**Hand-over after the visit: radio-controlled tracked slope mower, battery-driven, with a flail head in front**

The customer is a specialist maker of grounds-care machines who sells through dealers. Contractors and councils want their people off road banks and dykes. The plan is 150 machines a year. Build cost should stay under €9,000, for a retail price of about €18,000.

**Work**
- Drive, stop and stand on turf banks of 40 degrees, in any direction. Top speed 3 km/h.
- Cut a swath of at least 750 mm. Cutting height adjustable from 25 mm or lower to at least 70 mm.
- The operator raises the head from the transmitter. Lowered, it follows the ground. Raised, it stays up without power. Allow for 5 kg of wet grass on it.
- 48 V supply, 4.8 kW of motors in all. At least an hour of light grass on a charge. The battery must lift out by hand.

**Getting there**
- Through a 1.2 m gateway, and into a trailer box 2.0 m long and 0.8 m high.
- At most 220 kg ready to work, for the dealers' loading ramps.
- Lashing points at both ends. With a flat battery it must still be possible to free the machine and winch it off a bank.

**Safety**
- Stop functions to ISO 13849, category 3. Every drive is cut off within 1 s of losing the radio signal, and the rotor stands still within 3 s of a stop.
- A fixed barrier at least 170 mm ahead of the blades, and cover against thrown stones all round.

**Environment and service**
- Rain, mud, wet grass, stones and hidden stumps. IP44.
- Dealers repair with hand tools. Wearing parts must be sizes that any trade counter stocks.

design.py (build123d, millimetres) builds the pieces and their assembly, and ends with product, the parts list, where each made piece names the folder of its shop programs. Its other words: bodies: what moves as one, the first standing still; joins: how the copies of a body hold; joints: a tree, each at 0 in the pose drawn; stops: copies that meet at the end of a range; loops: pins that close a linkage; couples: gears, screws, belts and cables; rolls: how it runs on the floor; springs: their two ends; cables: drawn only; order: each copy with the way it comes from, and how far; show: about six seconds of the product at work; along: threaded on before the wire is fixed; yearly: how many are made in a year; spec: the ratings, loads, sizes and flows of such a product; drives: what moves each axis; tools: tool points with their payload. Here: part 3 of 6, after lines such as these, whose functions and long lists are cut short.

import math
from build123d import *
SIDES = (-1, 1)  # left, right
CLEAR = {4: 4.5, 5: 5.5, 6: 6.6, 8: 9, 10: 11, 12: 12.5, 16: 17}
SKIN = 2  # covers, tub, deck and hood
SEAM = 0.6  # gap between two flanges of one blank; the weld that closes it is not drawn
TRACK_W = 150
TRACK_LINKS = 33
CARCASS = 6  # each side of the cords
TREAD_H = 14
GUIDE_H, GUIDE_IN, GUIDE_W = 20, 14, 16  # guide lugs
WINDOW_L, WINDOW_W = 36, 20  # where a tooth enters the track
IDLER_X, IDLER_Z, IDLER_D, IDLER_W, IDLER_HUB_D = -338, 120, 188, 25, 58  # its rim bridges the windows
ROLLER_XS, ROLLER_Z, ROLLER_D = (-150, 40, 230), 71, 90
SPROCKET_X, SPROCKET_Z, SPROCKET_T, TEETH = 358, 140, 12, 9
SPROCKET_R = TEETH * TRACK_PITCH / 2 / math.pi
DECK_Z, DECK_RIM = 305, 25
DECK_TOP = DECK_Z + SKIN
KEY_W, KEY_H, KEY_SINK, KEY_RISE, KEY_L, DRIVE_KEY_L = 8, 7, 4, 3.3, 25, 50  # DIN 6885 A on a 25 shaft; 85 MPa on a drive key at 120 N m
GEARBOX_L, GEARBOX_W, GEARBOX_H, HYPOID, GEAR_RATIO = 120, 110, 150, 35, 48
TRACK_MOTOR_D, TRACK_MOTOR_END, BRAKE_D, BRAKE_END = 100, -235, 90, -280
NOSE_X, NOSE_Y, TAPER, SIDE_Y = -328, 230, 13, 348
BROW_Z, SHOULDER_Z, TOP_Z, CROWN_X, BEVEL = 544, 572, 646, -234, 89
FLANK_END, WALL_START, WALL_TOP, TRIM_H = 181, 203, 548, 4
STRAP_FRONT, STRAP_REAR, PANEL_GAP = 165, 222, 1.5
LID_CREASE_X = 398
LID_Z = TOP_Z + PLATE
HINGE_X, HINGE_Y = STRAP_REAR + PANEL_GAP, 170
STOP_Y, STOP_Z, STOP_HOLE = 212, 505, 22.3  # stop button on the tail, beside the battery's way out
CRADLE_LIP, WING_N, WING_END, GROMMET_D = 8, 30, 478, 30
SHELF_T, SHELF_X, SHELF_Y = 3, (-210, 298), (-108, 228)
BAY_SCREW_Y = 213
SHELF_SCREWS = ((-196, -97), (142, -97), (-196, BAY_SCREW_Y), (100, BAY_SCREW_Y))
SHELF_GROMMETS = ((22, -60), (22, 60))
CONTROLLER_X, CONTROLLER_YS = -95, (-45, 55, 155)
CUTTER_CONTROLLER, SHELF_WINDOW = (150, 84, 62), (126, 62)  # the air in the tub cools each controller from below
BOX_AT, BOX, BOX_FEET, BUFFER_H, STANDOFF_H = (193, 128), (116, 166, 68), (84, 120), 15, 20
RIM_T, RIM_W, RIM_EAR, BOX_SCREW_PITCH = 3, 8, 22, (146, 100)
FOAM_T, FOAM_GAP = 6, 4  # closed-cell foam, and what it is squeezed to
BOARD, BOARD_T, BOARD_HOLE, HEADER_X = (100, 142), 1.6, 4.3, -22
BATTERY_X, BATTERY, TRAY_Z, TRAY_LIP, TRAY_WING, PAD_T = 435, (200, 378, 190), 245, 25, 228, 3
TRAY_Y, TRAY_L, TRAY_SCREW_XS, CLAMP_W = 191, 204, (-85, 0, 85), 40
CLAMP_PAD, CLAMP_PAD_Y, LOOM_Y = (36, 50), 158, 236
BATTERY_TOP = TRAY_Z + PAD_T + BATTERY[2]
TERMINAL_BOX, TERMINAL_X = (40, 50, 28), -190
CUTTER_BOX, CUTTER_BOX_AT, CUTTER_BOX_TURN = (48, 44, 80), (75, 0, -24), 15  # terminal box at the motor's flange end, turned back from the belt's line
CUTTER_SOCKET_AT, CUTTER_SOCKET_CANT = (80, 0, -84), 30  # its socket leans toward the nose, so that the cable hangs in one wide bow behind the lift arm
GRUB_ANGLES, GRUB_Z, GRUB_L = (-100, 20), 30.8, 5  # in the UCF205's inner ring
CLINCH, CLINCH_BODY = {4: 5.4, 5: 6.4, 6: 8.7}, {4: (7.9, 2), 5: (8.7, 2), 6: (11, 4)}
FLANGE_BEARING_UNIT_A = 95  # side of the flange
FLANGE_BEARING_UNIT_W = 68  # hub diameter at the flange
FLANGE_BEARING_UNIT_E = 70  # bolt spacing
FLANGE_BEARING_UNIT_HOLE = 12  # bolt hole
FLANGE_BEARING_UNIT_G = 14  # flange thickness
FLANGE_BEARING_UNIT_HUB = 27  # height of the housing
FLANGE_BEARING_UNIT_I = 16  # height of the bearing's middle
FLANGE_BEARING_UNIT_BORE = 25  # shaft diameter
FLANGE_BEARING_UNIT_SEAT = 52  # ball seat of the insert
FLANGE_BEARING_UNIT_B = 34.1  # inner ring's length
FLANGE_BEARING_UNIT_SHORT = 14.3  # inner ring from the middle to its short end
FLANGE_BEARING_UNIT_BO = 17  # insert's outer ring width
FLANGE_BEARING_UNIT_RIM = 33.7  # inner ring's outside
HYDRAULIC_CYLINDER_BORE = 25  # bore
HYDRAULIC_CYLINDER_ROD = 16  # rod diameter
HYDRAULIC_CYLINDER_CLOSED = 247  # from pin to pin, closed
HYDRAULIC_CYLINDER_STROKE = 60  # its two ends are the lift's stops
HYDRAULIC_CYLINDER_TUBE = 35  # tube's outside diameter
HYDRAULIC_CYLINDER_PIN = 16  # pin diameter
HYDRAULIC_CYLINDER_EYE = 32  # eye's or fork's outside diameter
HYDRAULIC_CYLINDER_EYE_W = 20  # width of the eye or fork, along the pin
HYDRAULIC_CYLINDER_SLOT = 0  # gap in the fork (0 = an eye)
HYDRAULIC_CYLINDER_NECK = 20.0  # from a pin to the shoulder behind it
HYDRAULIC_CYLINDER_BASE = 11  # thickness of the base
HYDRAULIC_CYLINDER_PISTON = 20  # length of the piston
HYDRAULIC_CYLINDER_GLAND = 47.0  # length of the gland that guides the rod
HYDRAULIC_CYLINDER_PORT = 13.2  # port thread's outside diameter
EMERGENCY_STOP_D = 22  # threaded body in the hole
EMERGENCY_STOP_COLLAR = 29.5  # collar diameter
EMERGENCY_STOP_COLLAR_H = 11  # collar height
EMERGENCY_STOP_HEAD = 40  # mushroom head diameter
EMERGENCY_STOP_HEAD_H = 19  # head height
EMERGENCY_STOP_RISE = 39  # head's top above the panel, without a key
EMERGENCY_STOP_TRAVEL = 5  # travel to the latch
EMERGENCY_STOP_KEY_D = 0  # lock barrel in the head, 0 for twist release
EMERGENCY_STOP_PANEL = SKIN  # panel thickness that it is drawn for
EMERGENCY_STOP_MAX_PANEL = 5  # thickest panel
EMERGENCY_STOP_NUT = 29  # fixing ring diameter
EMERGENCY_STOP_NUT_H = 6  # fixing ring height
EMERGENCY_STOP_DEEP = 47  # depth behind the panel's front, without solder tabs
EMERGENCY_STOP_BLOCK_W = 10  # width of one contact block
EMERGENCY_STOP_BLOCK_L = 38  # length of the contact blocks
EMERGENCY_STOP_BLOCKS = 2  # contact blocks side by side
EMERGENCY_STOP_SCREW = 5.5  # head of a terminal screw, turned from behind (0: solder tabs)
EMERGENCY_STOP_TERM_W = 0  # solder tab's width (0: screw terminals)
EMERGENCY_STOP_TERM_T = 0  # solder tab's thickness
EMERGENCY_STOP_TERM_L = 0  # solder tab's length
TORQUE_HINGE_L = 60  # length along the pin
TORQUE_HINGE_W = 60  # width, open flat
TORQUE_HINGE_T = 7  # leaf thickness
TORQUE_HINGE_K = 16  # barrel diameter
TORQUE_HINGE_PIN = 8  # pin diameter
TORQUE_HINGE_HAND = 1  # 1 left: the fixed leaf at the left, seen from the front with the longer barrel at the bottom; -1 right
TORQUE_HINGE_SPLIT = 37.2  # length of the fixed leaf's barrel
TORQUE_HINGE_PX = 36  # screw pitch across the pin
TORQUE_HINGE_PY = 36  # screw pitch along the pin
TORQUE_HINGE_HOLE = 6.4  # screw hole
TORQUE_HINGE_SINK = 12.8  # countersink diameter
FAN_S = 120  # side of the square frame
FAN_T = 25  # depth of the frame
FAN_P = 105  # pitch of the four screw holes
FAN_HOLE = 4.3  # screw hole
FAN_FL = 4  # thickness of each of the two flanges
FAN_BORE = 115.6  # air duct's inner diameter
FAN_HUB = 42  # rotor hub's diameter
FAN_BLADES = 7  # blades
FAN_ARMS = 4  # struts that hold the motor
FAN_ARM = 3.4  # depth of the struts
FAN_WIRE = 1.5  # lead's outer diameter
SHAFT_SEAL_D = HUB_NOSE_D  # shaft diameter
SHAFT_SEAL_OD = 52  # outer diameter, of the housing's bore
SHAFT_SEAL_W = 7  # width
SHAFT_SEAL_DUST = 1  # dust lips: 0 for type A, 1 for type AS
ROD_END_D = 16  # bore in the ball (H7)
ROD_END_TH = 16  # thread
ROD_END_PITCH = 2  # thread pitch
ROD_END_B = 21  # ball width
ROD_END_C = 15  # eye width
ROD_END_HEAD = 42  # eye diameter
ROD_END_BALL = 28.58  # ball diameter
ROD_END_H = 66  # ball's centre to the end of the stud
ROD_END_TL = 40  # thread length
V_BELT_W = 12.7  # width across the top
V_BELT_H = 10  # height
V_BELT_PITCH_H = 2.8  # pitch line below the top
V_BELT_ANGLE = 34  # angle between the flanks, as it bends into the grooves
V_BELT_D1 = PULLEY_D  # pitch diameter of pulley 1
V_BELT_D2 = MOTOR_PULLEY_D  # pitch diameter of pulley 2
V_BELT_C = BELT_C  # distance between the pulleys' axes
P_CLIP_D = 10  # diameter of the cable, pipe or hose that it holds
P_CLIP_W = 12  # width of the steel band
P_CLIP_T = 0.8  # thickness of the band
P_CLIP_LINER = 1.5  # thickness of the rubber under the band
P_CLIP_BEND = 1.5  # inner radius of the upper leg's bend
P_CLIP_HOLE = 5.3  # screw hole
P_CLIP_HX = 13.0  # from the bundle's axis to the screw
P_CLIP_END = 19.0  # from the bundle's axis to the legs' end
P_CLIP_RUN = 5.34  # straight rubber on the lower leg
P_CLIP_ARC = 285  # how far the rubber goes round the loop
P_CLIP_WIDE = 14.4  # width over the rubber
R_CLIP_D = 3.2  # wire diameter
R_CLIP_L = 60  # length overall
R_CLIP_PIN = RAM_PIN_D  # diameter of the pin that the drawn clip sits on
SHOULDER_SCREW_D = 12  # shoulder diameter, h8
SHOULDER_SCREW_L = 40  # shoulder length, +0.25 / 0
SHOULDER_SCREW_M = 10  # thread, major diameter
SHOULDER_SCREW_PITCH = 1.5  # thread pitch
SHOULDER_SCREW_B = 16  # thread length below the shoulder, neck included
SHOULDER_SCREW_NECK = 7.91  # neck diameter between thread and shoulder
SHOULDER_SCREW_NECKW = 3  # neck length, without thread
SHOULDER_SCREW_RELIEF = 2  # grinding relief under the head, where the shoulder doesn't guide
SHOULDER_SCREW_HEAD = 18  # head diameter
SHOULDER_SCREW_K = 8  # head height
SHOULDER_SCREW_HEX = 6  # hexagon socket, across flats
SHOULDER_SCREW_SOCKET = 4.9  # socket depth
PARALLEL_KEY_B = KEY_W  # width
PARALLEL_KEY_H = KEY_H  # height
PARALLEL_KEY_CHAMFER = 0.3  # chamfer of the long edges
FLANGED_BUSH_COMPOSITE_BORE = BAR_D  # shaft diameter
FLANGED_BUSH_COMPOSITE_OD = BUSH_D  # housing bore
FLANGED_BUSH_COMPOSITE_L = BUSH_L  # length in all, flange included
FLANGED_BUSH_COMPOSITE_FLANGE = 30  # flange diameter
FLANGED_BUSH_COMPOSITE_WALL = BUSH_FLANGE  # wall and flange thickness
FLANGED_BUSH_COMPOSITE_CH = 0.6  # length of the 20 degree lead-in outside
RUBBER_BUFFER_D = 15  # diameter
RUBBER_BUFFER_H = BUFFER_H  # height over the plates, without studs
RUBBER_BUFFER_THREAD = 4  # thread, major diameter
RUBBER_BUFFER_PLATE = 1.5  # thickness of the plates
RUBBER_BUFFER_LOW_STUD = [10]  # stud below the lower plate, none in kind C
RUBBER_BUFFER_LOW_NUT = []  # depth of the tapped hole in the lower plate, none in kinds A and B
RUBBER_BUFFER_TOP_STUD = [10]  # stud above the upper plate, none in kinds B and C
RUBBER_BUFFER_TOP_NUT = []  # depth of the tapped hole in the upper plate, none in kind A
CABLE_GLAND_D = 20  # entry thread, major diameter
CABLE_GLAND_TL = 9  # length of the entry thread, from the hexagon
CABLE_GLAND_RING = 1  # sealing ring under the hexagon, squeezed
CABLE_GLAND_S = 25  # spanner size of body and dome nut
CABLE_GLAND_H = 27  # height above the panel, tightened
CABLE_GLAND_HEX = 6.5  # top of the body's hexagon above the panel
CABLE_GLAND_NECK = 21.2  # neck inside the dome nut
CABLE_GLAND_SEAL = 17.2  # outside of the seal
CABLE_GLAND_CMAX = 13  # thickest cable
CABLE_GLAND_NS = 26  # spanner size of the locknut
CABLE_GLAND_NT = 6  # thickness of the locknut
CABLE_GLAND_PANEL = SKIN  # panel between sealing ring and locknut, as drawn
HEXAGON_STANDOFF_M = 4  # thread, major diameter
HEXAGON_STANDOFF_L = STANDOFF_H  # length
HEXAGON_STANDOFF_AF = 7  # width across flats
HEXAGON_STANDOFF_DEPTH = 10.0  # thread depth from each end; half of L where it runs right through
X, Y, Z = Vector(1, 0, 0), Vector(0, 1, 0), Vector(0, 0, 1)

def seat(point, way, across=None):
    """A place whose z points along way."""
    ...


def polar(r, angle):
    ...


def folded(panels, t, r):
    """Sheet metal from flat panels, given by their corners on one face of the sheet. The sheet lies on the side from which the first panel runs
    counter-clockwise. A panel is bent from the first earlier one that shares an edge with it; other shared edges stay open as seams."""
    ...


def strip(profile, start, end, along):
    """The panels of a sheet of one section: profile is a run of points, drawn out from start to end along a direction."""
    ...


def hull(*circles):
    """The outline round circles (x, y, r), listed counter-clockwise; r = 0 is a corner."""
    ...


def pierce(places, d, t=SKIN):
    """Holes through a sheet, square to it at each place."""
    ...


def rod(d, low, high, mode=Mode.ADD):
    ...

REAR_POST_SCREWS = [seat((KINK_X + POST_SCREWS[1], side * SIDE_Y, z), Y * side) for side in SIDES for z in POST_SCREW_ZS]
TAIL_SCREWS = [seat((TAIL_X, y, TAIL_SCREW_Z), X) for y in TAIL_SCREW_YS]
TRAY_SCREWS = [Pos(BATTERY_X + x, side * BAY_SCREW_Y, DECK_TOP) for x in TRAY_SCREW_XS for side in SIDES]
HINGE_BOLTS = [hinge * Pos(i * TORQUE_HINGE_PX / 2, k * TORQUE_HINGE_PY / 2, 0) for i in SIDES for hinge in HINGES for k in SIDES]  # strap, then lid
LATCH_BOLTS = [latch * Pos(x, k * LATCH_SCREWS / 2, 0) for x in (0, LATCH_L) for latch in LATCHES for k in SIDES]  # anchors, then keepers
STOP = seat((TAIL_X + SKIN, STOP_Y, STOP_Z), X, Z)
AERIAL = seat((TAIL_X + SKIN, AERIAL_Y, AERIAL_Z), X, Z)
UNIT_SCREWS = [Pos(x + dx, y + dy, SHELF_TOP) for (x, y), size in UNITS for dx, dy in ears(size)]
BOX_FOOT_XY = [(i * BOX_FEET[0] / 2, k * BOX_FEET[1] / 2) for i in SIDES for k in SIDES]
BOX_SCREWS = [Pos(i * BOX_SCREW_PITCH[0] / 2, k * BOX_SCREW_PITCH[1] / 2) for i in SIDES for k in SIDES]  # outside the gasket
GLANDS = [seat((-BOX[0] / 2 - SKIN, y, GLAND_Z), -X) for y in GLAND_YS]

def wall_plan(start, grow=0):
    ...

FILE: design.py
def make_rear_wall():
    with BuildPart() as wall:
        add(folded(strip(wall_plan(WALL_START), DECK_Z, WALL_TOP, Z), SKIN, SKIN))
        pierce(REAR_POST_SCREWS + TAIL_SCREWS, CLEAR[6])
        pierce(LATCH_BOLTS[:4], CLINCH[5])
        pierce([STOP], STOP_HOLE)
        pierce([AERIAL], CLEAR[12])
    return wall.part


def make_lid():
    front, top, shoulder, crown = HINGE_X + PANEL_GAP, LID_Z - SKIN, SHOULDER_Z + SKIN, SIDE_Y - BEVEL
    eaves = [Vector(x, y, shoulder) for x, y in wall_plan(front)]
    ridge = [Vector(x, y, top) for x, y in ((front, -crown), (LID_CREASE_X, -crown), (LID_CREASE_X, crown), (front, crown))]
    slopes = [[ridge[1], eaves[2], eaves[3], ridge[2]], [ridge[1], eaves[1], eaves[2]], [ridge[2], eaves[3], eaves[4]], [ridge[0], eaves[0], eaves[1], ridge[1]], [ridge[2], eaves[4], eaves[5], ridge[3]]]
    with BuildPart() as lid:
        add(folded([ridge, *slopes, *strip(eaves, 0, WALL_TOP + TRIM_H - shoulder, Z)], SKIN, SKIN))
        pierce(HINGE_BOLTS[4:], CLINCH[6])
        pierce(LATCH_BOLTS[4:], CLINCH[5])
    return lid.part


def make_fan_guard():
    with BuildPart() as guard:
        with BuildSketch():
            RectangleRounded(FAN_S, FAN_S, 6)
            for r in (18, 28, 38, 48):
                for k in range(4):
                    gap = math.degrees(6 / r)
                    SlotArc(Edge.make_circle(r, start_angle=90 * k + gap, end_angle=90 * k + 90 - gap), 6.5, mode=Mode.SUBTRACT)
            with GridLocations(FAN_P, FAN_P, 2, 2):
                Circle(CLEAR[4] / 2, mode=Mode.SUBTRACT)
        extrude(amount=SKIN)
    return guard.part


# Electrics
def make_shelf():
    with BuildPart() as shelf:
        with BuildSketch():
            with Locations((sum(SHELF_X) / 2, sum(SHELF_Y) / 2)):
                RectangleRounded(SHELF_X[1] - SHELF_X[0], SHELF_Y[1] - SHELF_Y[0], 6)
            for spots, d in ((SHELF_SCREWS, CLEAR[6]), (SHELF_GROMMETS, GROMMET_D), ([tuple(p.position)[:2] for p in UNIT_SCREWS], CLINCH[5]), ([(BOX_AT[0] + x, BOX_AT[1] + y) for x, y in BOX_FOOT_XY], CLEAR[4])):
                with Locations(*spots):
                    Circle(d / 2, mode=Mode.SUBTRACT)
            with Locations(*[(CONTROLLER_X, y) for y in CONTROLLER_YS]):
                RectangleRounded(*SHELF_WINDOW, 12, mode=Mode.SUBTRACT)
        extrude(amount=SHELF_T)
    return shelf.part


def hat(top, foot):
    """The section of the battery's tray or clamp."""
    half = [(TRAY_WING, foot), (TRAY_Y, foot), (TRAY_Y, top)]
    return [(0, y, z) for y, z in half + [(-y, z) for y, z in half[::-1]]]


def make_battery_tray():
    wing, wall, floor, *rest = strip(hat(TRAY_Z, DECK_TOP + SKIN), TRAY_L / 2, -TRAY_L / 2, X)
    lips = [strip([(k * TRAY_L / 2, -TRAY_Y, 0), (k * TRAY_L / 2, TRAY_Y, 0)], TRAY_Z, TRAY_Z + TRAY_LIP, Z)[0] for k in SIDES]
    with BuildPart() as tray:
        add(folded([floor, wall, wing, *rest, *[[p - Y * math.copysign(SEAM, p.Y) if p.Z > TRAY_Z else p for p in lip] for lip in lips]], SKIN, SKIN))
        pierce([Pos(-BATTERY_X, 0, 0) * screw for screw in TRAY_SCREWS], CLEAR[6])
    return tray.part


def make_battery_clamp():
    with BuildPart() as clamp:
        add(folded(strip(hat(BATTERY_TOP + FOAM_GAP, DECK_TOP + SKIN), -CLAMP_W / 2, CLAMP_W / 2, X), SKIN, SKIN))
        pierce([Pos(0, side * BAY_SCREW_Y, DECK_TOP + SKIN) for side in SIDES], CLEAR[6])
    return clamp.part


def make_clamp_pad():
    with BuildPart() as pad:
        with BuildSketch():
            RectangleRounded(*CLAMP_PAD, 4)
        extrude(amount=FOAM_T)
    return pad.part


def make_battery_pad():
    with BuildPart() as pad:
        with BuildSketch():
            RectangleRounded(BATTERY[0] - 6, BATTERY[1] - 6, 10)
        extrude(amount=PAD_T)
    return pad.part


def make_control_box():
    floor = [(i * BOX[0] / 2, k * BOX[1] / 2, 0) for i, k in ((-1, -1), (-1, 1), (1, 1), (1, -1))]
    with BuildPart() as box:
        add(folded([floor, *strip(floor + floor[:1], 0, BOX[2], Z)], SKIN, SKIN))
        pierce([Pos(x, y, 0) for x, y in BOX_FOOT_XY], CLEAR[4])
        pierce(GLANDS, 20.2)  # cable glands M20 x 1.5
    return box.part


def make_control_lid(hole=CLEAR[4]):
    with BuildPart() as lid:
        with BuildSketch():
            RectangleRounded(BOX[0] + 2 * RIM_EAR, BOX[1] + 2 * RIM_W, 6)
        extrude(amount=RIM_T)
        pierce(BOX_SCREWS, hole, RIM_T)
    return lid.part


def make_control_rim():
    with BuildPart() as rim:
        add(make_control_lid(CLINCH[4]))
        with BuildSketch():
            RectangleRounded(*BOX[:2], SKIN)
        extrude(amount=RIM_T, mode=Mode.SUBTRACT)
    return rim.part


def make_control_gasket():
    with BuildPart() as gasket:
        with BuildSketch():
            RectangleRounded(BOX[0] + 2 * RIM_W, BOX[1] + 2 * RIM_W, 6)
            RectangleRounded(*BOX[:2], SKIN, mode=Mode.SUBTRACT)
        extrude(amount=FOAM_T)
    return gasket.part


def make_control_board():
    with BuildPart() as board:
        with BuildSketch():
            RectangleRounded(*BOARD, 3)
            with Locations(*BOX_FOOT_XY):
                Circle(BOARD_HOLE / 2, mode=Mode.SUBTRACT)
        extrude(amount=BOARD_T)
    return board.part

# Catalogue parts
def make_flange_bearing_unit_housing():
    with BuildPart() as housing:
        with BuildSketch():
            RectangleRounded(FLANGE_BEARING_UNIT_A, FLANGE_BEARING_UNIT_A, (FLANGE_BEARING_UNIT_A - FLANGE_BEARING_UNIT_E) / 2)
        extrude(amount=FLANGE_BEARING_UNIT_G)
        fillet(housing.edges().group_by(Axis.Z)[-1], 1.5)
        with Locations((0, 0, FLANGE_BEARING_UNIT_G)):
            Cone(FLANGE_BEARING_UNIT_W / 2 - 0.5, 0.46 * FLANGE_BEARING_UNIT_W, FLANGE_BEARING_UNIT_HUB - FLANGE_BEARING_UNIT_G, align=(Align.CENTER, Align.CENTER, Align.MIN))
        with Locations(Pos(0, 0, (FLANGE_BEARING_UNIT_G + FLANGE_BEARING_UNIT_HUB) / 2 + 1) * Rot(0, -90, 0)):  # the grease nipple
            Cylinder(3.5, FLANGE_BEARING_UNIT_W / 2 + 12, align=(Align.CENTER, Align.CENTER, Align.MIN))
            Cylinder(3, FLANGE_BEARING_UNIT_W / 2 + 20, align=(Align.CENTER, Align.CENTER, Align.MIN))
        with Locations((0, 0, FLANGE_BEARING_UNIT_I)):
            Sphere(FLANGE_BEARING_UNIT_SEAT / 2 + 0.05, mode=Mode.SUBTRACT)  # the insert swivels in this seat
        with Locations((0, 0, FLANGE_BEARING_UNIT_I / 2)):
            Box(FLANGE_BEARING_UNIT_SEAT + 0.1, FLANGE_BEARING_UNIT_BO + 0.6, FLANGE_BEARING_UNIT_I, mode=Mode.SUBTRACT)  # the insert goes in here, turned on edge
        Cylinder(0.42 * FLANGE_BEARING_UNIT_A, 0.7 * FLANGE_BEARING_UNIT_G, mode=Mode.SUBTRACT)  # the back is hollow
        with GridLocations(FLANGE_BEARING_UNIT_E, FLANGE_BEARING_UNIT_E, 2, 2):
            Cylinder(FLANGE_BEARING_UNIT_HOLE / 2, 3 * FLANGE_BEARING_UNIT_G, mode=Mode.SUBTRACT)
    return housing.part


def make_flange_bearing_unit_outer_ring():
    with BuildPart() as ring:
        with Locations((0, 0, FLANGE_BEARING_UNIT_I)):
            Sphere(FLANGE_BEARING_UNIT_SEAT / 2)
            Cylinder(FLANGE_BEARING_UNIT_SEAT, FLANGE_BEARING_UNIT_BO, mode=Mode.INTERSECT)
            Cylinder(FLANGE_BEARING_UNIT_RIM / 2 + 0.05, FLANGE_BEARING_UNIT_BO, mode=Mode.SUBTRACT)
            with Locations(*[(0, 0, k * FLANGE_BEARING_UNIT_BO / 2) for k in SIDES]):
                Cylinder(0.2 * FLANGE_BEARING_UNIT_RIM + 0.3 * FLANGE_BEARING_UNIT_SEAT, 2.4, mode=Mode.SUBTRACT)  # the seals lie a little deep
    return ring.part


def make_flange_bearing_unit_inner_ring():
    low = FLANGE_BEARING_UNIT_I - FLANGE_BEARING_UNIT_SHORT
    with BuildPart() as ring:
        rod(FLANGE_BEARING_UNIT_RIM, low, low + FLANGE_BEARING_UNIT_B)
        chamfer(ring.edges().filter_by(GeomType.CIRCLE), 0.6)
        rod(FLANGE_BEARING_UNIT_BORE, low, low + FLANGE_BEARING_UNIT_B, Mode.SUBTRACT)
        with Locations(*[seat(Z * GRUB_Z, polar(1, angle)) for angle in GRUB_ANGLES]):
            rod(6, 0, FLANGE_BEARING_UNIT_RIM, Mode.SUBTRACT)  # M6 grub screws
    return ring.part


def hydraulic_cylinder_helper(x, way):
    with BuildPart() as end:  # an eye, or a fork when SLOT isn't 0
        with Locations(Location((x, 0, 0), (90, 0, 0))):
            Cylinder(HYDRAULIC_CYLINDER_EYE / 2, HYDRAULIC_CYLINDER_EYE_W)
        with Locations((x + way * HYDRAULIC_CYLINDER_NECK / 2, 0, 0)):
            Box(HYDRAULIC_CYLINDER_NECK, HYDRAULIC_CYLINDER_EYE_W, HYDRAULIC_CYLINDER_EYE * 0.8)
        with Locations(Location((x, 0, 0), (90, 0, 0))):
            Cylinder(HYDRAULIC_CYLINDER_PIN / 2 + 0.1, HYDRAULIC_CYLINDER_EYE_W, mode=Mode.SUBTRACT)
        if HYDRAULIC_CYLINDER_SLOT:
            with Locations((x, 0, 0)):
                Box(HYDRAULIC_CYLINDER_EYE + 3, HYDRAULIC_CYLINDER_SLOT, HYDRAULIC_CYLINDER_EYE + 3, mode=Mode.SUBTRACT)
    return end.part


def make_hydraulic_cylinder_barrel():
    front = HYDRAULIC_CYLINDER_NECK + HYDRAULIC_CYLINDER_BASE + HYDRAULIC_CYLINDER_PISTON + HYDRAULIC_CYLINDER_STROKE + HYDRAULIC_CYLINDER_GLAND
    with BuildPart() as barrel:
        with Locations(Location(((HYDRAULIC_CYLINDER_NECK + front) / 2, 0, 0), (0, 90, 0))):
            Cylinder(HYDRAULIC_CYLINDER_TUBE / 2, front - HYDRAULIC_CYLINDER_NECK)
        chamfer(barrel.edges().filter_by(GeomType.CIRCLE), 2)
        with BuildSketch(Plane.YZ.offset(front - 10)):
            Circle(HYDRAULIC_CYLINDER_TUBE / 2)
            Circle(HYDRAULIC_CYLINDER_TUBE / 2 - 1, mode=Mode.SUBTRACT)
        extrude(amount=1.5, mode=Mode.SUBTRACT)  # the joint of the screwed gland
        for x in (HYDRAULIC_CYLINDER_NECK + HYDRAULIC_CYLINDER_BASE + 4, front - HYDRAULIC_CYLINDER_GLAND):  # oil ports
            with Locations((x, 0, HYDRAULIC_CYLINDER_TUBE / 4 + 5)):
                Cylinder(HYDRAULIC_CYLINDER_PORT / 2 + 4, HYDRAULIC_CYLINDER_TUBE / 2 + 10)
            with Locations((x, 0, HYDRAULIC_CYLINDER_TUBE / 2 + 4)):
                Cylinder(HYDRAULIC_CYLINDER_PORT / 2, 12, mode=Mode.SUBTRACT)
        with Locations(Location(((HYDRAULIC_CYLINDER_NECK + HYDRAULIC_CYLINDER_BASE + front - HYDRAULIC_CYLINDER_GLAND) / 2, 0, 0), (0, 90, 0))):
            Cylinder(HYDRAULIC_CYLINDER_BORE / 2, front - HYDRAULIC_CYLINDER_GLAND - HYDRAULIC_CYLINDER_NECK - HYDRAULIC_CYLINDER_BASE, mode=Mode.SUBTRACT)
        with Locations(Location((front - HYDRAULIC_CYLINDER_GLAND / 2, 0, 0), (0, 90, 0))):
            Cylinder(HYDRAULIC_CYLINDER_ROD / 2 + 0.05, HYDRAULIC_CYLINDER_GLAND + 2, mode=Mode.SUBTRACT)
        add(hydraulic_cylinder_helper(0, 1))
    return barrel.part


def make_hydraulic_cylinder_rod():
    tail = HYDRAULIC_CYLINDER_NECK + HYDRAULIC_CYLINDER_BASE
    with BuildPart() as rod:
        with Locations(Location((tail + HYDRAULIC_CYLINDER_PISTON / 2, 0, 0), (0, 90, 0))):
            Cylinder(HYDRAULIC_CYLINDER_BORE / 2 - 0.05, HYDRAULIC_CYLINDER_PISTON)
        with Locations(Location(((tail + HYDRAULIC_CYLINDER_CLOSED - HYDRAULIC_CYLINDER_NECK + 2) / 2, 0, 0), (0, 90, 0))):
            Cylinder(HYDRAULIC_CYLINDER_ROD / 2, HYDRAULIC_CYLINDER_CLOSED - HYDRAULIC_CYLINDER_NECK + 2 - tail)
        add(hydraulic_cylinder_helper(HYDRAULIC_CYLINDER_CLOSED, -1))
    return rod.part


def make_emergency_stop_body():
    with BuildPart() as body:
        Cylinder(EMERGENCY_STOP_COLLAR / 2, EMERGENCY_STOP_COLLAR_H, align=(Align.CENTER, Align.CENTER, Align.MIN))
        fillet(body.edges().group_by(Axis.Z)[-1], 1.2)
        Cylinder(EMERGENCY_STOP_D / 2, EMERGENCY_STOP_MAX_PANEL + EMERGENCY_STOP_NUT_H + 2, rotation=(180, 0, 0), align=(Align.CENTER, Align.CENTER, Align.MIN))
        with Locations((0, 0, EMERGENCY_STOP_COLLAR_H)):
            Cylinder(0.41 * EMERGENCY_STOP_D + 0.15, 2 * EMERGENCY_STOP_TRAVEL + 2, mode=Mode.SUBTRACT)  # the head's stem slides here
    return body.part


def make_emergency_stop_head():
    with BuildPart() as head:
        with Locations((0, 0, EMERGENCY_STOP_RISE - EMERGENCY_STOP_HEAD_H / 2)):
            Cylinder(EMERGENCY_STOP_HEAD / 2, EMERGENCY_STOP_HEAD_H)
        fillet(head.edges().group_by(Axis.Z)[-1], 0.5 * EMERGENCY_STOP_HEAD_H)
        fillet(head.edges().group_by(Axis.Z)[0], 1.5)
        with Locations((0, 0, EMERGENCY_STOP_COLLAR_H - 0.8)):
            Cylinder(0.41 * EMERGENCY_STOP_D, EMERGENCY_STOP_RISE - EMERGENCY_STOP_COLLAR_H - 2, align=(Align.CENTER, Align.CENTER, Align.MIN))
        if EMERGENCY_STOP_KEY_D:
            with Locations((0, 0, EMERGENCY_STOP_RISE - 1)):
                Cylinder(EMERGENCY_STOP_KEY_D / 2, 5, align=(Align.CENTER, Align.CENTER, Align.MIN))
            with Locations((0, 0, EMERGENCY_STOP_RISE + 4)):
                Box(2, 0.55 * EMERGENCY_STOP_KEY_D, 6, mode=Mode.SUBTRACT)  # keyway
        else:
            with BuildSketch(Plane.XY.offset(EMERGENCY_STOP_RISE)):  # arrows that show the way to turn
                for a in (0, 120, 240):
                    SlotArc(CenterArc((0, 0), 0.19 * EMERGENCY_STOP_HEAD, a, 60), 0.035 * EMERGENCY_STOP_HEAD)
                    with Locations(Location((0.19 * EMERGENCY_STOP_HEAD * math.cos(math.radians(a)), 0.19 * EMERGENCY_STOP_HEAD * math.sin(math.radians(a)), 0), (0, 0, a + 30))):
                        RegularPolygon(0.07 * EMERGENCY_STOP_HEAD, 3)
            extrude(amount=-0.7, mode=Mode.SUBTRACT)
    return head.part


def make_emergency_stop_nut():
    with BuildPart() as nut:
        with Locations((0, 0, -EMERGENCY_STOP_PANEL - EMERGENCY_STOP_NUT_H / 2)):
            Cylinder(EMERGENCY_STOP_NUT / 2, EMERGENCY_STOP_NUT_H)
            with PolarLocations(EMERGENCY_STOP_NUT / 2, 12):
                Cylinder(0.05 * EMERGENCY_STOP_NUT, EMERGENCY_STOP_NUT_H, mode=Mode.SUBTRACT)
            Cylinder(EMERGENCY_STOP_D / 2, EMERGENCY_STOP_NUT_H, mode=Mode.SUBTRACT)
    return nut.part


def make_emergency_stop_contacts():
    top = -EMERGENCY_STOP_MAX_PANEL - EMERGENCY_STOP_NUT_H - 2
    with BuildPart() as contacts:
        with Locations((0, 0, top - 3)):
            Box(EMERGENCY_STOP_COLLAR, EMERGENCY_STOP_COLLAR, 6)  # coupling on the body's end
        fillet(contacts.edges().filter_by(Axis.Z), 2)
        with Locations((0, 0, (top - 6 - EMERGENCY_STOP_DEEP) / 2)):
            with GridLocations(EMERGENCY_STOP_BLOCK_W, 0, EMERGENCY_STOP_BLOCKS, 1):
                Box(EMERGENCY_STOP_BLOCK_W - 0.3, EMERGENCY_STOP_BLOCK_L, EMERGENCY_STOP_DEEP + top - 6)
        if EMERGENCY_STOP_SCREW:
            with GridLocations(EMERGENCY_STOP_BLOCK_W, EMERGENCY_STOP_BLOCK_L, EMERGENCY_STOP_BLOCKS, 2):
                with Locations((0, 0, 8 - EMERGENCY_STOP_DEEP)):
                    Box(4.5, 12, 4.5, mode=Mode.SUBTRACT)  # the wire goes in at the block's end
            with GridLocations(EMERGENCY_STOP_BLOCK_W, EMERGENCY_STOP_BLOCK_L - 10, EMERGENCY_STOP_BLOCKS, 2):
                with Locations((0, 0, -EMERGENCY_STOP_DEEP)):
                    Cylinder(EMERGENCY_STOP_SCREW / 2 + 0.5, 6, mode=Mode.SUBTRACT)
                with Locations((0, 0, 2.2 - EMERGENCY_STOP_DEEP)):
                    Cylinder(EMERGENCY_STOP_SCREW / 2, 2.4)  # terminal screw, sunk
                with Locations((0, 0, 1 - EMERGENCY_STOP_DEEP)):
                    Box(EMERGENCY_STOP_SCREW, 1, 1.6, mode=Mode.SUBTRACT)
        else:
            with Locations((0, 0, -EMERGENCY_STOP_DEEP - EMERGENCY_STOP_TERM_L / 2)):
                with GridLocations(EMERGENCY_STOP_BLOCK_W, EMERGENCY_STOP_BLOCK_L - 1.6 * EMERGENCY_STOP_TERM_W, EMERGENCY_STOP_BLOCKS, 2):
                    Box(EMERGENCY_STOP_TERM_W, EMERGENCY_STOP_TERM_T, EMERGENCY_STOP_TERM_L)
    return contacts.part


def torque_hinge_helper(side, low, high):
    """A leaf whose barrel reaches from low to high along the pin."""
    inner = TORQUE_HINGE_K / 2 + 0.3
    with BuildPart() as leaf:
        with Locations((side * (TORQUE_HINGE_W / 2 + inner) / 2, 0, TORQUE_HINGE_T / 2)):
            Box(TORQUE_HINGE_W / 2 - inner, TORQUE_HINGE_L, TORQUE_HINGE_T)
        fillet(leaf.edges().filter_by(Axis.Z).sort_by(lambda e: side * e.center().X)[-2:], 3)
        chamfer(leaf.faces().sort_by(Axis.Z)[-1].edges().sort_by(lambda e: side * e.center().X)[1:], 0.6)
        with Locations((side * (inner + 0.1) / 2, (low + high) / 2, TORQUE_HINGE_T / 2)):
            Box(inner + 0.1, high - low, TORQUE_HINGE_T)
        with Locations(Location((0, (low + high) / 2, TORQUE_HINGE_K / 2), (90, 0, 0))):
            Cylinder(TORQUE_HINGE_K / 2, high - low)
            Cylinder(TORQUE_HINGE_PIN / 2 + 0.02, high - low, mode=Mode.SUBTRACT)
        with Locations((side * TORQUE_HINGE_PX / 2, -TORQUE_HINGE_PY / 2, TORQUE_HINGE_T), (side * TORQUE_HINGE_PX / 2, TORQUE_HINGE_PY / 2, TORQUE_HINGE_T)):
            CounterSinkHole(TORQUE_HINGE_HOLE / 2, TORQUE_HINGE_SINK / 2, counter_sink_angle=90)
    return leaf.part


def make_torque_hinge_fixed_leaf():
    return torque_hinge_helper(-TORQUE_HINGE_HAND, -TORQUE_HINGE_L / 2, TORQUE_HINGE_SPLIT - TORQUE_HINGE_L / 2)


def make_torque_hinge_moving_leaf():
    return torque_hinge_helper(TORQUE_HINGE_HAND, TORQUE_HINGE_SPLIT - TORQUE_HINGE_L / 2 + 0.2, TORQUE_HINGE_L / 2)


def make_torque_hinge_pin():
    with BuildPart() as pin:
        with Locations(Location((0, 0, TORQUE_HINGE_K / 2), (90, 0, 0))):
            Cylinder(TORQUE_HINGE_PIN / 2, TORQUE_HINGE_L - 1)  # held in the fixed leaf; the moving one rubs on it
    return pin.part


def make_fan_frame():
    with BuildPart() as frame:
        with BuildSketch(Plane.XY, Plane.XY.offset(FAN_T - FAN_FL)):
            RectangleRounded(FAN_S, FAN_S, (FAN_S - FAN_P) * 0.42)
        extrude(amount=FAN_FL)
        with Locations((0, 0, FAN_T / 2)):
            Cylinder(FAN_S / 2 - 0.2, FAN_T)
            Cylinder(FAN_BORE / 2, FAN_T, mode=Mode.SUBTRACT)
        with Locations((0, 0, FAN_ARM / 2)):
            Cylinder(FAN_HUB / 2, FAN_ARM)  # motor's base, with the circuit board inside
        reach = (FAN_BORE + 1 - FAN_HUB) / 2 + 1
        for k in range(FAN_ARMS):
            with Locations(Location((0, 0, 0), (0, 0, 360 / FAN_ARMS * k - 90)) * Location((FAN_HUB / 2 - 1 + reach / 2, 0, FAN_ARM / 2))):
                Box(reach, 2 * FAN_WIRE + 1.4, FAN_ARM)
        with Locations(*[(x, y, FAN_T / 2) for x in (-FAN_P / 2, FAN_P / 2) for y in (-FAN_P / 2, FAN_P / 2)]):
            Cylinder(FAN_HOLE / 2, FAN_T, mode=Mode.SUBTRACT)
        with Locations((0, -FAN_HUB / 2 + 1 - FAN_S / 2, FAN_WIRE / 2)):
            Box(2 * FAN_WIRE + 0.1, FAN_S, FAN_WIRE + 0.1, mode=Mode.SUBTRACT)  # the leads' channel, out through the flange
    return frame.part


def make_fan_rotor():
    low, high = FAN_ARM + 0.4, FAN_T - 0.5
    tall, tip = high - low - 0.8, FAN_BORE / 2 - 0.012 * FAN_S - 0.1
    with BuildPart() as blade:
        for r, lean in ((FAN_HUB / 2 - 0.6, 48), (tip + 2, 28)):
            c, s = math.cos(math.radians(lean)), math.sin(math.radians(lean))
            half = tall / s / 2 * 0.94
            with BuildSketch(Plane((r, 0, (low + high) / 2), (0, c, s), (1, 0, 0))):
                with BuildLine():
                    ThreePointArc((-half, 0), (0, half * 0.14 + 0.5 + FAN_S / 150), (half, 0))
                    ThreePointArc((half, 0), (0, half * 0.14), (-half, 0))
                make_face()
        loft()
        with Locations((0, 0, (low + high) / 2)):
            Cylinder(tip, high - low, mode=Mode.INTERSECT)
    with BuildPart() as rotor:
        with Locations((0, 0, (low + high) / 2)):
            Cylinder(FAN_HUB / 2, high - low)
        fillet(rotor.edges().group_by(Axis.Z)[-1], FAN_HUB * 0.04)
        for k in range(FAN_BLADES):
            add(blade.part.rotate(Axis.Z, 360 / FAN_BLADES * k))
    return rotor.part


def make_fan_leads():
    start, end = -FAN_HUB / 2 + 0.9, FAN_LEAD_END
    with BuildPart() as leads:
        with Locations(*[Location((x, (start + end) / 2, FAN_WIRE / 2), (90, 0, 0)) for x in (-FAN_WIRE / 2, FAN_WIRE / 2)]):
            Cylinder(FAN_WIRE / 2 - 0.02, start - end)
        sockets("Fan leads")
    return leads.part


def make_shaft_seal_seal():
    r, h, w = SHAFT_SEAL_D / 2, (SHAFT_SEAL_OD - SHAFT_SEAL_D) / 2, SHAFT_SEAL_W  # h is the room between shaft and housing
    ring = [(0.93, 0), (1, 0.1), (1, 0.9), (0.93, 1), (0.76, 1), (0.72, 0.95), (0.72, 0.28)]
    # the lip touches the shaft at 0.72 of the width: steep (45 deg) on the oil side, shallow (25 deg) on the air side
    lip = [(0.3, 0.28), (0.25, 0.42), (0.3, 0.56), (0.3, 0.76), (0.36, 0.8), (0.36, 0.88), (0.3, 0.95), (0.23, 0.95), (0, 0.72), (0.205, 0.28), (0.22, 0)]
    with BuildPart() as seal:
        with BuildSketch(Plane.XZ):
            with BuildLine():
                Polyline(*[(r + a * h, b * w) for a, b in ring], *[(r + a * w, b * w) for a, b in lip], close=True)
            make_face()
            with Locations((r + 0.34 * w, 0.66 * w)):
                Circle(0.07 * w)  # the garter spring, in its groove, a little to the air side of the edge
            if SHAFT_SEAL_DUST:
                with BuildLine():
                    Polyline(*[(r + a * w, b * w) for a, b in [(0.25, 0.02), (0.25, 0.2), (0, 0.1), (0, 0.04)]], close=True)
                make_face()
        revolve(axis=Axis.Z)
    return seal.part


def make_rod_end_body():
    with BuildPart() as body:
        with Locations(Location((0, 0, 0), (90, 0, 0))):
            Cylinder(ROD_END_HEAD / 2, ROD_END_C)
        fillet(body.edges().filter_by(GeomType.CIRCLE), ROD_END_C * 0.15)
        with BuildSketch(Plane.XZ):  # half of the neck and stud, turned about z
            with BuildLine():
                Polyline((0, -ROD_END_BALL / 4 - ROD_END_HEAD / 4), (ROD_END_TH * 0.58, -ROD_END_BALL / 4 - ROD_END_HEAD / 4), (ROD_END_TH * 0.56, -ROD_END_HEAD / 2 - ROD_END_PITCH), (ROD_END_TH / 2, ROD_END_TL - ROD_END_H), (ROD_END_TH / 2, ROD_END_PITCH - ROD_END_H), (ROD_END_TH / 2 - ROD_END_PITCH * 0.7, -ROD_END_H), (0, -ROD_END_H), close=True)
            make_face()
        revolve(axis=Axis.Z)
        with Locations(Location((0, ROD_END_C / 2, 0), (90, 0, 0)), Location((0, -ROD_END_C / 2, 0), (90, 0, 0))):
            Cylinder(ROD_END_BALL * 0.35 + ROD_END_HEAD * 0.15, ROD_END_C * 0.1, mode=Mode.SUBTRACT)  # the race lies a little below the eye's faces
        Sphere(ROD_END_BALL / 2 + 0.03, mode=Mode.SUBTRACT)
    return body.part


def make_rod_end_ball():
    with BuildPart() as ball:
        Sphere(ROD_END_BALL / 2)
        Box(ROD_END_BALL, ROD_END_B, ROD_END_BALL, mode=Mode.INTERSECT)
        with Locations(Location((0, 0, 0), (90, 0, 0))):
            Cylinder(ROD_END_D / 2, ROD_END_B, mode=Mode.SUBTRACT)
    return ball.part


def make_v_belt_belt():
    a = math.asin((V_BELT_D1 - V_BELT_D2) / 2 / V_BELT_C)  # slope of the runs
    r1, r2 = V_BELT_D1 / 2, V_BELT_D2 / 2
    top1, top2 = (r1 * math.sin(a), r1 * math.cos(a)), (V_BELT_C + r2 * math.sin(a), r2 * math.cos(a))
    low = V_BELT_W / 2 - V_BELT_H * math.tan(math.radians(V_BELT_ANGLE / 2))  # half the width at the bottom
    up, down = V_BELT_PITCH_H, V_BELT_PITCH_H - V_BELT_H
    with BuildPart() as belt:
        with BuildLine() as pitch_line:
            Line(top1, top2)
            ThreePointArc(top2, (V_BELT_C + r2, 0), (top2[0], -top2[1]))
            Line((top2[0], -top2[1]), (top1[0], -top1[1]))
            ThreePointArc((top1[0], -top1[1]), (-r1, 0), top1)
        with BuildSketch(Plane(origin=(*top1, 0), x_dir=(math.sin(a), math.cos(a), 0), z_dir=(math.cos(a), -math.sin(a), 0))):
            with BuildLine():  # the section, its top outwards
                Polyline((up, -V_BELT_W / 2), (up, V_BELT_W / 2), (down, low), (down, -low), close=True)
            make_face()
        sweep(path=pitch_line.wire())
    return belt.part


def make_p_clip_band():
    r, b = P_CLIP_D / 2 + P_CLIP_LINER + P_CLIP_T / 2, P_CLIP_BEND + P_CLIP_T / 2  # to the middle of the band: the loop, the upper leg's bend
    zl, zu = r + P_CLIP_T / 2, 1.5 * P_CLIP_T + 0.2
    fall = math.asin((zl - zu - b) / (r + b))
    xb = (r + b) * math.cos(fall)
    deg = math.degrees(fall)
    with BuildPart() as band:
        with BuildLine(Plane.XZ) as path:
            Line((P_CLIP_END, P_CLIP_T / 2), (0, P_CLIP_T / 2))
            CenterArc((0, zl), r, -90, -270 - deg)
            CenterArc((xb, zu + b), b, 180 - deg, 90 + deg)
            Line((xb, zu), (P_CLIP_END, zu))
        with BuildSketch(Plane(origin=(P_CLIP_END, 0, P_CLIP_T / 2), x_dir=(0, 1, 0), z_dir=(-1, 0, 0))):
            Rectangle(P_CLIP_W, P_CLIP_T)
        sweep(path=path.line)
        with Locations((P_CLIP_HX, 0)):
            Cylinder(P_CLIP_HOLE / 2, 10, mode=Mode.SUBTRACT)
        fillet(band.edges().filter_by(Axis.Z).group_by(Axis.X)[-1], 0.4 * P_CLIP_W)  # the legs' rounded ends
    return band.part


def make_p_clip_liner():
    r = P_CLIP_D / 2 + P_CLIP_LINER  # the band's inside
    zl = r + P_CLIP_T
    with BuildPart() as liner:
        with BuildSketch(Plane.YZ) as channel:  # a channel that grips the band's edges
            with Locations((0, (P_CLIP_T + P_CLIP_LINER - 0.8) / 2)):
                Rectangle(P_CLIP_WIDE, P_CLIP_T + P_CLIP_LINER + 0.8)
            with Locations((0, P_CLIP_T / 2)):
                Rectangle(P_CLIP_W + 0.1, P_CLIP_T + 0.1, mode=Mode.SUBTRACT)
            with Locations((0, -0.5)):
                Rectangle(P_CLIP_W - 4, 1.2, mode=Mode.SUBTRACT)
        extrude(amount=P_CLIP_RUN)
        revolve(channel.sketch, axis=Axis((0, 0, zl), (0, 1, 0)), revolution_arc=P_CLIP_ARC)
        split(bisect_by=Plane.XY)  # the screw presses the lips flat on the face below
    return liner.part


def make_r_clip_clip():
    grip = (R_CLIP_PIN + R_CLIP_D) / 2 + 0.05  # the wire's middle, round the pin
    loop, bend = 2.4 * R_CLIP_D, 2 * R_CLIP_D
    # the bends before and behind the pin have their centres at (-x, y) and (x, y); the loop's is at (back, loop)
    y = 3.2 * R_CLIP_D
    x = math.sqrt((grip + bend) ** 2 - y ** 2)
    back = -x - math.sqrt((bend + loop) ** 2 - (y - loop) ** 2)
    f, g = loop / (loop + bend), grip / (grip + bend)
    tip = R_CLIP_L + back - loop - R_CLIP_D / 2
    with BuildPart() as clip:
        with BuildLine() as wire:
            Line((tip, 0), (back, 0))
            a = TangentArc((back, 0), (back + f * (-x - back), loop + f * (y - loop)), tangent=(-1, 0))
            b = TangentArc(a @ 1, (-g * x, g * y), tangent=a % 1)
            c = TangentArc(b @ 1, (g * x, g * y), tangent=b % 1)
            TangentArc(c @ 1, (x + 0.77 * bend, y - 0.64 * bend), tangent=c % 1)  # the lip
        with BuildSketch(Plane((tip, 0, 0), z_dir=(-1, 0, 0))):
            Circle(R_CLIP_D / 2)
        sweep(path=wire.line)
        chamfer(clip.faces().filter_by(Plane.YZ).sort_by(Axis.X)[-1].edges(), 0.2 * R_CLIP_D)
    return clip.part


def make_shoulder_screw_screw(length=SHOULDER_SCREW_L):
    down = (Align.CENTER, Align.CENTER, Align.MAX)
    with BuildPart() as screw:
        with Locations((0, 0, length + SHOULDER_SCREW_K)):
            Cylinder(SHOULDER_SCREW_HEAD / 2, SHOULDER_SCREW_K, align=down)
        chamfer(screw.edges().group_by(Axis.Z)[-1], 0.04 * SHOULDER_SCREW_HEAD)
        with BuildSketch(Plane.XY.offset(length + SHOULDER_SCREW_K)):
            RegularPolygon(SHOULDER_SCREW_HEX / 2, 6, major_radius=False)
        extrude(amount=-SHOULDER_SCREW_SOCKET, mode=Mode.SUBTRACT)
        with Locations((0, 0, length)):
            Cylinder(0.47 * SHOULDER_SCREW_D, SHOULDER_SCREW_RELIEF, align=down)
        with Locations((0, 0, length - SHOULDER_SCREW_RELIEF)):
            Cylinder(SHOULDER_SCREW_D / 2, length - SHOULDER_SCREW_RELIEF, align=down)  # the ground shoulder
        chamfer(screw.edges().group_by(Axis.Z)[0], 0.03 * SHOULDER_SCREW_D)
        Cylinder(SHOULDER_SCREW_NECK / 2, SHOULDER_SCREW_NECKW, align=down)
        with Locations((0, 0, -SHOULDER_SCREW_NECKW)):
            Cylinder(SHOULDER_SCREW_M / 2, SHOULDER_SCREW_B - SHOULDER_SCREW_NECKW, align=down)  # the thread, at its major diameter
        chamfer(screw.edges().group_by(Axis.Z)[0], 0.6 * SHOULDER_SCREW_PITCH)
    return screw.part


def make_parallel_key_key(length=KEY_L):
    with BuildPart() as key:
        with BuildSketch():
            SlotOverall(length, PARALLEL_KEY_B)
        extrude(amount=PARALLEL_KEY_H)
        chamfer(key.faces().sort_by(Axis.Z)[0].edges() + key.faces().sort_by(Axis.Z)[-1].edges(), PARALLEL_KEY_CHAMFER)
    return key.part


def make_flanged_bush_composite_bush():
    lead = FLANGED_BUSH_COMPOSITE_CH * math.tan(math.radians(20))
    with BuildPart() as bush:
        with Locations((0, 0, FLANGED_BUSH_COMPOSITE_WALL - FLANGED_BUSH_COMPOSITE_L)):
            Cylinder(FLANGED_BUSH_COMPOSITE_OD / 2, FLANGED_BUSH_COMPOSITE_L, align=(Align.CENTER, Align.CENTER, Align.MIN))
        chamfer(bush.edges().filter_by(GeomType.CIRCLE).sort_by(Axis.Z)[0], FLANGED_BUSH_COMPOSITE_CH, lead, reference=bush.faces().filter_by(GeomType.CYLINDER)[0])
        Cylinder(FLANGED_BUSH_COMPOSITE_FLANGE / 2, FLANGED_BUSH_COMPOSITE_WALL, align=(Align.CENTER, Align.CENTER, Align.MIN))
        Cylinder(FLANGED_BUSH_COMPOSITE_BORE / 2, 3 * FLANGED_BUSH_COMPOSITE_L, mode=Mode.SUBTRACT)
        fillet(bush.edges().filter_by(GeomType.CIRCLE).group_by(Axis.Z)[-1].sort_by(SortBy.RADIUS)[0], 0.9 * FLANGED_BUSH_COMPOSITE_WALL)  # the bend
        with Locations((0, -FLANGED_BUSH_COMPOSITE_FLANGE / 2, 0)):
            Box(0.1 + 0.008 * FLANGED_BUSH_COMPOSITE_OD, FLANGED_BUSH_COMPOSITE_FLANGE, 3 * FLANGED_BUSH_COMPOSITE_L, mode=Mode.SUBTRACT)  # the joint
    return bush.part


def rubber_buffer_helper(studs, nuts):
    low = (Align.CENTER, Align.CENTER, Align.MIN)
    with BuildPart() as plate:
        Cylinder(RUBBER_BUFFER_D / 2 - 0.3, RUBBER_BUFFER_PLATE, align=low)
        for length in studs:
            with Locations((0, 0, -length)):
                Cylinder(RUBBER_BUFFER_THREAD / 2, length + 0.1, align=low)
            chamfer(plate.faces().sort_by(Axis.Z)[0].edges(), 0.12 * RUBBER_BUFFER_THREAD)
        for depth in nuts:  # a closed bush, riveted in the plate and buried in the rubber
            Cylinder(0.78 * RUBBER_BUFFER_THREAD, depth + 1, align=low)
            Cylinder(RUBBER_BUFFER_THREAD / 2, depth, align=low, mode=Mode.SUBTRACT)
    return plate.part


def make_rubber_buffer_lower_plate():
    return rubber_buffer_helper(RUBBER_BUFFER_LOW_STUD, RUBBER_BUFFER_LOW_NUT)


def make_rubber_buffer_rubber_body():
    with BuildPart() as rubber:
        with Locations((0, 0, RUBBER_BUFFER_H / 2)):
            Cylinder(RUBBER_BUFFER_D / 2, RUBBER_BUFFER_H - 2 * RUBBER_BUFFER_PLATE)
        for depth in RUBBER_BUFFER_LOW_NUT:
            Cylinder(0.78 * RUBBER_BUFFER_THREAD + 0.02, 2 * depth + 2.04, mode=Mode.SUBTRACT)
        for depth in RUBBER_BUFFER_TOP_NUT:
            with Locations((0, 0, RUBBER_BUFFER_H)):
                Cylinder(0.78 * RUBBER_BUFFER_THREAD + 0.02, 2 * depth + 2.04, mode=Mode.SUBTRACT)
    return rubber.part


def make_rubber_buffer_upper_plate():
    with BuildPart() as plate:
        with Locations(Location((0, 0, RUBBER_BUFFER_H), (180, 0, 0))):
            add(rubber_buffer_helper(RUBBER_BUFFER_TOP_STUD, RUBBER_BUFFER_TOP_NUT))
    return plate.part


def cable_gland_helper(s, z, h):
    with BuildPart() as hexagon:
        with Locations((0, 0, z)):
            Cylinder(0.578 * s, h, align=(Align.CENTER, Align.CENTER, Align.MIN))
        chamfer(hexagon.faces().sort_by(Axis.Z)[-1].edges(), 0.05 * s)
        with BuildSketch(Plane.XY.offset(z)):
            RegularPolygon(s / 2, 6, major_radius=False)
        extrude(amount=h, mode=Mode.INTERSECT)
    return hexagon.part


def make_cable_gland_body():
    r, top, end = CABLE_GLAND_D / 2, 0.66 * CABLE_GLAND_H, CABLE_GLAND_RING - CABLE_GLAND_TL
    with BuildPart() as body:
        add(cable_gland_helper(CABLE_GLAND_S, CABLE_GLAND_RING, CABLE_GLAND_HEX - CABLE_GLAND_RING))
        with BuildSketch(Plane.XZ):  # entry thread below, neck for the dome nut above
            Polygon((0, end), (r - 0.7, end), (r, end + 0.7), (r, CABLE_GLAND_RING + 0.5), (CABLE_GLAND_NECK / 2, CABLE_GLAND_RING + 0.5), (CABLE_GLAND_NECK / 2, top), (0, top), align=None)
        revolve(axis=Axis.Z)
        with BuildSketch(Plane.XZ):  # cable bore, and the pocket of the seal
            Polygon((0, -CABLE_GLAND_TL - 1), (CABLE_GLAND_CMAX / 2 + 0.4, -CABLE_GLAND_TL - 1), (CABLE_GLAND_CMAX / 2 + 0.4, CABLE_GLAND_HEX), (CABLE_GLAND_SEAL / 2, CABLE_GLAND_HEX), (CABLE_GLAND_SEAL / 2, top + 1), (0, top + 1), align=None)
        revolve(axis=Axis.Z, mode=Mode.SUBTRACT)
    return body.part


def make_cable_gland_seal():
    with BuildPart() as seal:
        with BuildSketch(Plane.XZ):
            Polygon((CABLE_GLAND_CMAX / 2, CABLE_GLAND_HEX), (CABLE_GLAND_SEAL / 2 - 0.05, CABLE_GLAND_HEX), (CABLE_GLAND_SEAL / 2 - 0.05, 0.7 * CABLE_GLAND_H), (CABLE_GLAND_CMAX / 2 + 0.6, 0.93 * CABLE_GLAND_H), (CABLE_GLAND_CMAX / 2, 0.93 * CABLE_GLAND_H), align=None)
        revolve(axis=Axis.Z)
        with BuildSketch():  # the sealing ring under the hexagon
            Circle(CABLE_GLAND_S / 2)
            Circle(CABLE_GLAND_D / 2 + 0.1, mode=Mode.SUBTRACT)
        extrude(amount=CABLE_GLAND_RING)
    return seal.part


def make_cable_gland_dome_nut():
    low, mouth = CABLE_GLAND_HEX + 1, CABLE_GLAND_CMAX / 2 + 0.7
    with BuildPart() as nut:
        add(cable_gland_helper(CABLE_GLAND_S, low, 0.64 * CABLE_GLAND_H - low))
        with BuildSketch(Plane.XZ):  # the rounded dome
            with BuildLine():
                Polyline((0, low), (0.48 * CABLE_GLAND_S, low), (0.48 * CABLE_GLAND_S, 0.7 * CABLE_GLAND_H))
                RadiusArc((0.48 * CABLE_GLAND_S, 0.7 * CABLE_GLAND_H), (mouth + 0.5, CABLE_GLAND_H), -0.42 * CABLE_GLAND_S)
                Polyline((mouth + 0.5, CABLE_GLAND_H), (0, CABLE_GLAND_H), (0, low))
            make_face()
        revolve(axis=Axis.Z)
        with BuildSketch(Plane.XZ):  # thread, then the cone that squeezes the seal
            Polygon((0, low - 1), (CABLE_GLAND_NECK / 2 + 0.05, low - 1), (CABLE_GLAND_NECK / 2 + 0.05, 0.67 * CABLE_GLAND_H), (CABLE_GLAND_SEAL / 2, 0.7 * CABLE_GLAND_H + 0.1), (mouth, 0.93 * CABLE_GLAND_H), (mouth, CABLE_GLAND_H + 1), (0, CABLE_GLAND_H + 1), align=None)
        revolve(axis=Axis.Z, mode=Mode.SUBTRACT)
    return nut.part


def make_cable_gland_locknut():
    with BuildPart() as nut:
        add(cable_gland_helper(CABLE_GLAND_NS, CABLE_GLAND_PANEL, CABLE_GLAND_NT), rotation=(180, 0, 0))
        Cylinder(CABLE_GLAND_D / 2 + 0.05, 4 * CABLE_GLAND_H, mode=Mode.SUBTRACT)
    return nut.part


def make_hexagon_standoff_standoff():
    up = (Align.CENTER, Align.CENTER, Align.MIN)
    with BuildPart() as standoff:
        Cylinder(0.59 * HEXAGON_STANDOFF_AF, HEXAGON_STANDOFF_L, align=up)
        chamfer(standoff.edges().filter_by(GeomType.CIRCLE), 0.08 * HEXAGON_STANDOFF_AF)  # turned ends, which cut the hexagon's corners
        with BuildSketch():
            RegularPolygon(HEXAGON_STANDOFF_AF / 2, 6, major_radius=False, rotation=30)
        extrude(amount=HEXAGON_STANDOFF_L, mode=Mode.INTERSECT)
        with Locations((0, 0, 0), (0, 0, HEXAGON_STANDOFF_L - HEXAGON_STANDOFF_DEPTH)):
            Cylinder(HEXAGON_STANDOFF_M / 2, HEXAGON_STANDOFF_DEPTH, align=up, mode=Mode.SUBTRACT)  # threads, at their major diameter
    return standoff.part

# Rubber track
def track_outline(grow):
    return hull((IDLER_X, IDLER_Z, IDLER_D / 2 + CARCASS + grow), (ROLLER_XS[-1], ROLLER_Z, ROLLER_D / 2 + CARCASS + grow), (SPROCKET_X, SPROCKET_Z, SPROCKET_R + grow))


def track_links(phase):
    """A place on the cords for each link, with y pointing inward."""
    cords = track_outline(0).outer_wire()
    start = cords.param_at_point((SPROCKET_X + SPROCKET_R, SPROCKET_Z, 0))
    spots = [(start + (k + phase) / TRACK_LINKS) % 1 for k in range(TRACK_LINKS)]
    return [Plane(origin=cords.position_at(u), x_dir=cords.tangent_at(u), z_dir=Z).location for u in spots]


def make_track():
    with BuildPart() as track:
        with BuildSketch(Plane.XZ):
            add(track_outline(CARCASS))
            add(track_outline(-CARCASS), mode=Mode.SUBTRACT)
        extrude(amount=TRACK_W / 2, both=True)
        for phase, start, end in ((0.25, -TRACK_W / 2, -WINDOW_W / 2 - 2), (0.5, -WINDOW_W / 2 - 2, WINDOW_W / 2 + 2), (0.75, WINDOW_W / 2 + 2, TRACK_W / 2)):
            with BuildSketch(Plane.XZ.offset(start)):  # three staggered rows of tread lugs
                with Locations(*track_links(phase)):
                    Polygon((-9, -CARCASS - TREAD_H - 1), (9, -CARCASS - TREAD_H - 1), (17, 0), (-17, 0), align=None)
                add(track_outline(CARCASS + TREAD_H), mode=Mode.INTERSECT)
            extrude(amount=end - start)
        with BuildSketch(Plane.XZ.offset(GUIDE_IN), Plane.XZ.offset(-GUIDE_IN - GUIDE_W)):
            with Locations(*track_links(0.5)):
                Polygon((-16, 0), (16, 0), (6, CARCASS + GUIDE_H), (-6, CARCASS + GUIDE_H), align=None)
        extrude(amount=GUIDE_W)
        with BuildSketch(Plane.XZ):
            with Locations(*track_links(0)):
                Rectangle(WINDOW_L, 3 * (CARCASS + TREAD_H))
        extrude(amount=WINDOW_W / 2, both=True, mode=Mode.SUBTRACT)
    return track.part


# Keyed sockets of the bought units: where they stand on each unit, and their plug
TERMINAL = seat((TERMINAL_X - TERMINAL_BOX[0] / 2, 0, HYPOID + TRACK_MOTOR_D / 2 + 13), -X, Y)
CUTTER_SOCKET = Rot(0, 0, CUTTER_BOX_TURN) * Pos(CUTTER_SOCKET_AT) * Rot(0, -CUTTER_SOCKET_CANT, 0) * seat((0, 0, 0), -Z)
FAN_LEAD_END = -FAN_S / 2 - 12
on_top = lambda size, **spots: {key: (Pos(x, y, size[2]), kind) for key, (x, y, kind) in spots.items()}
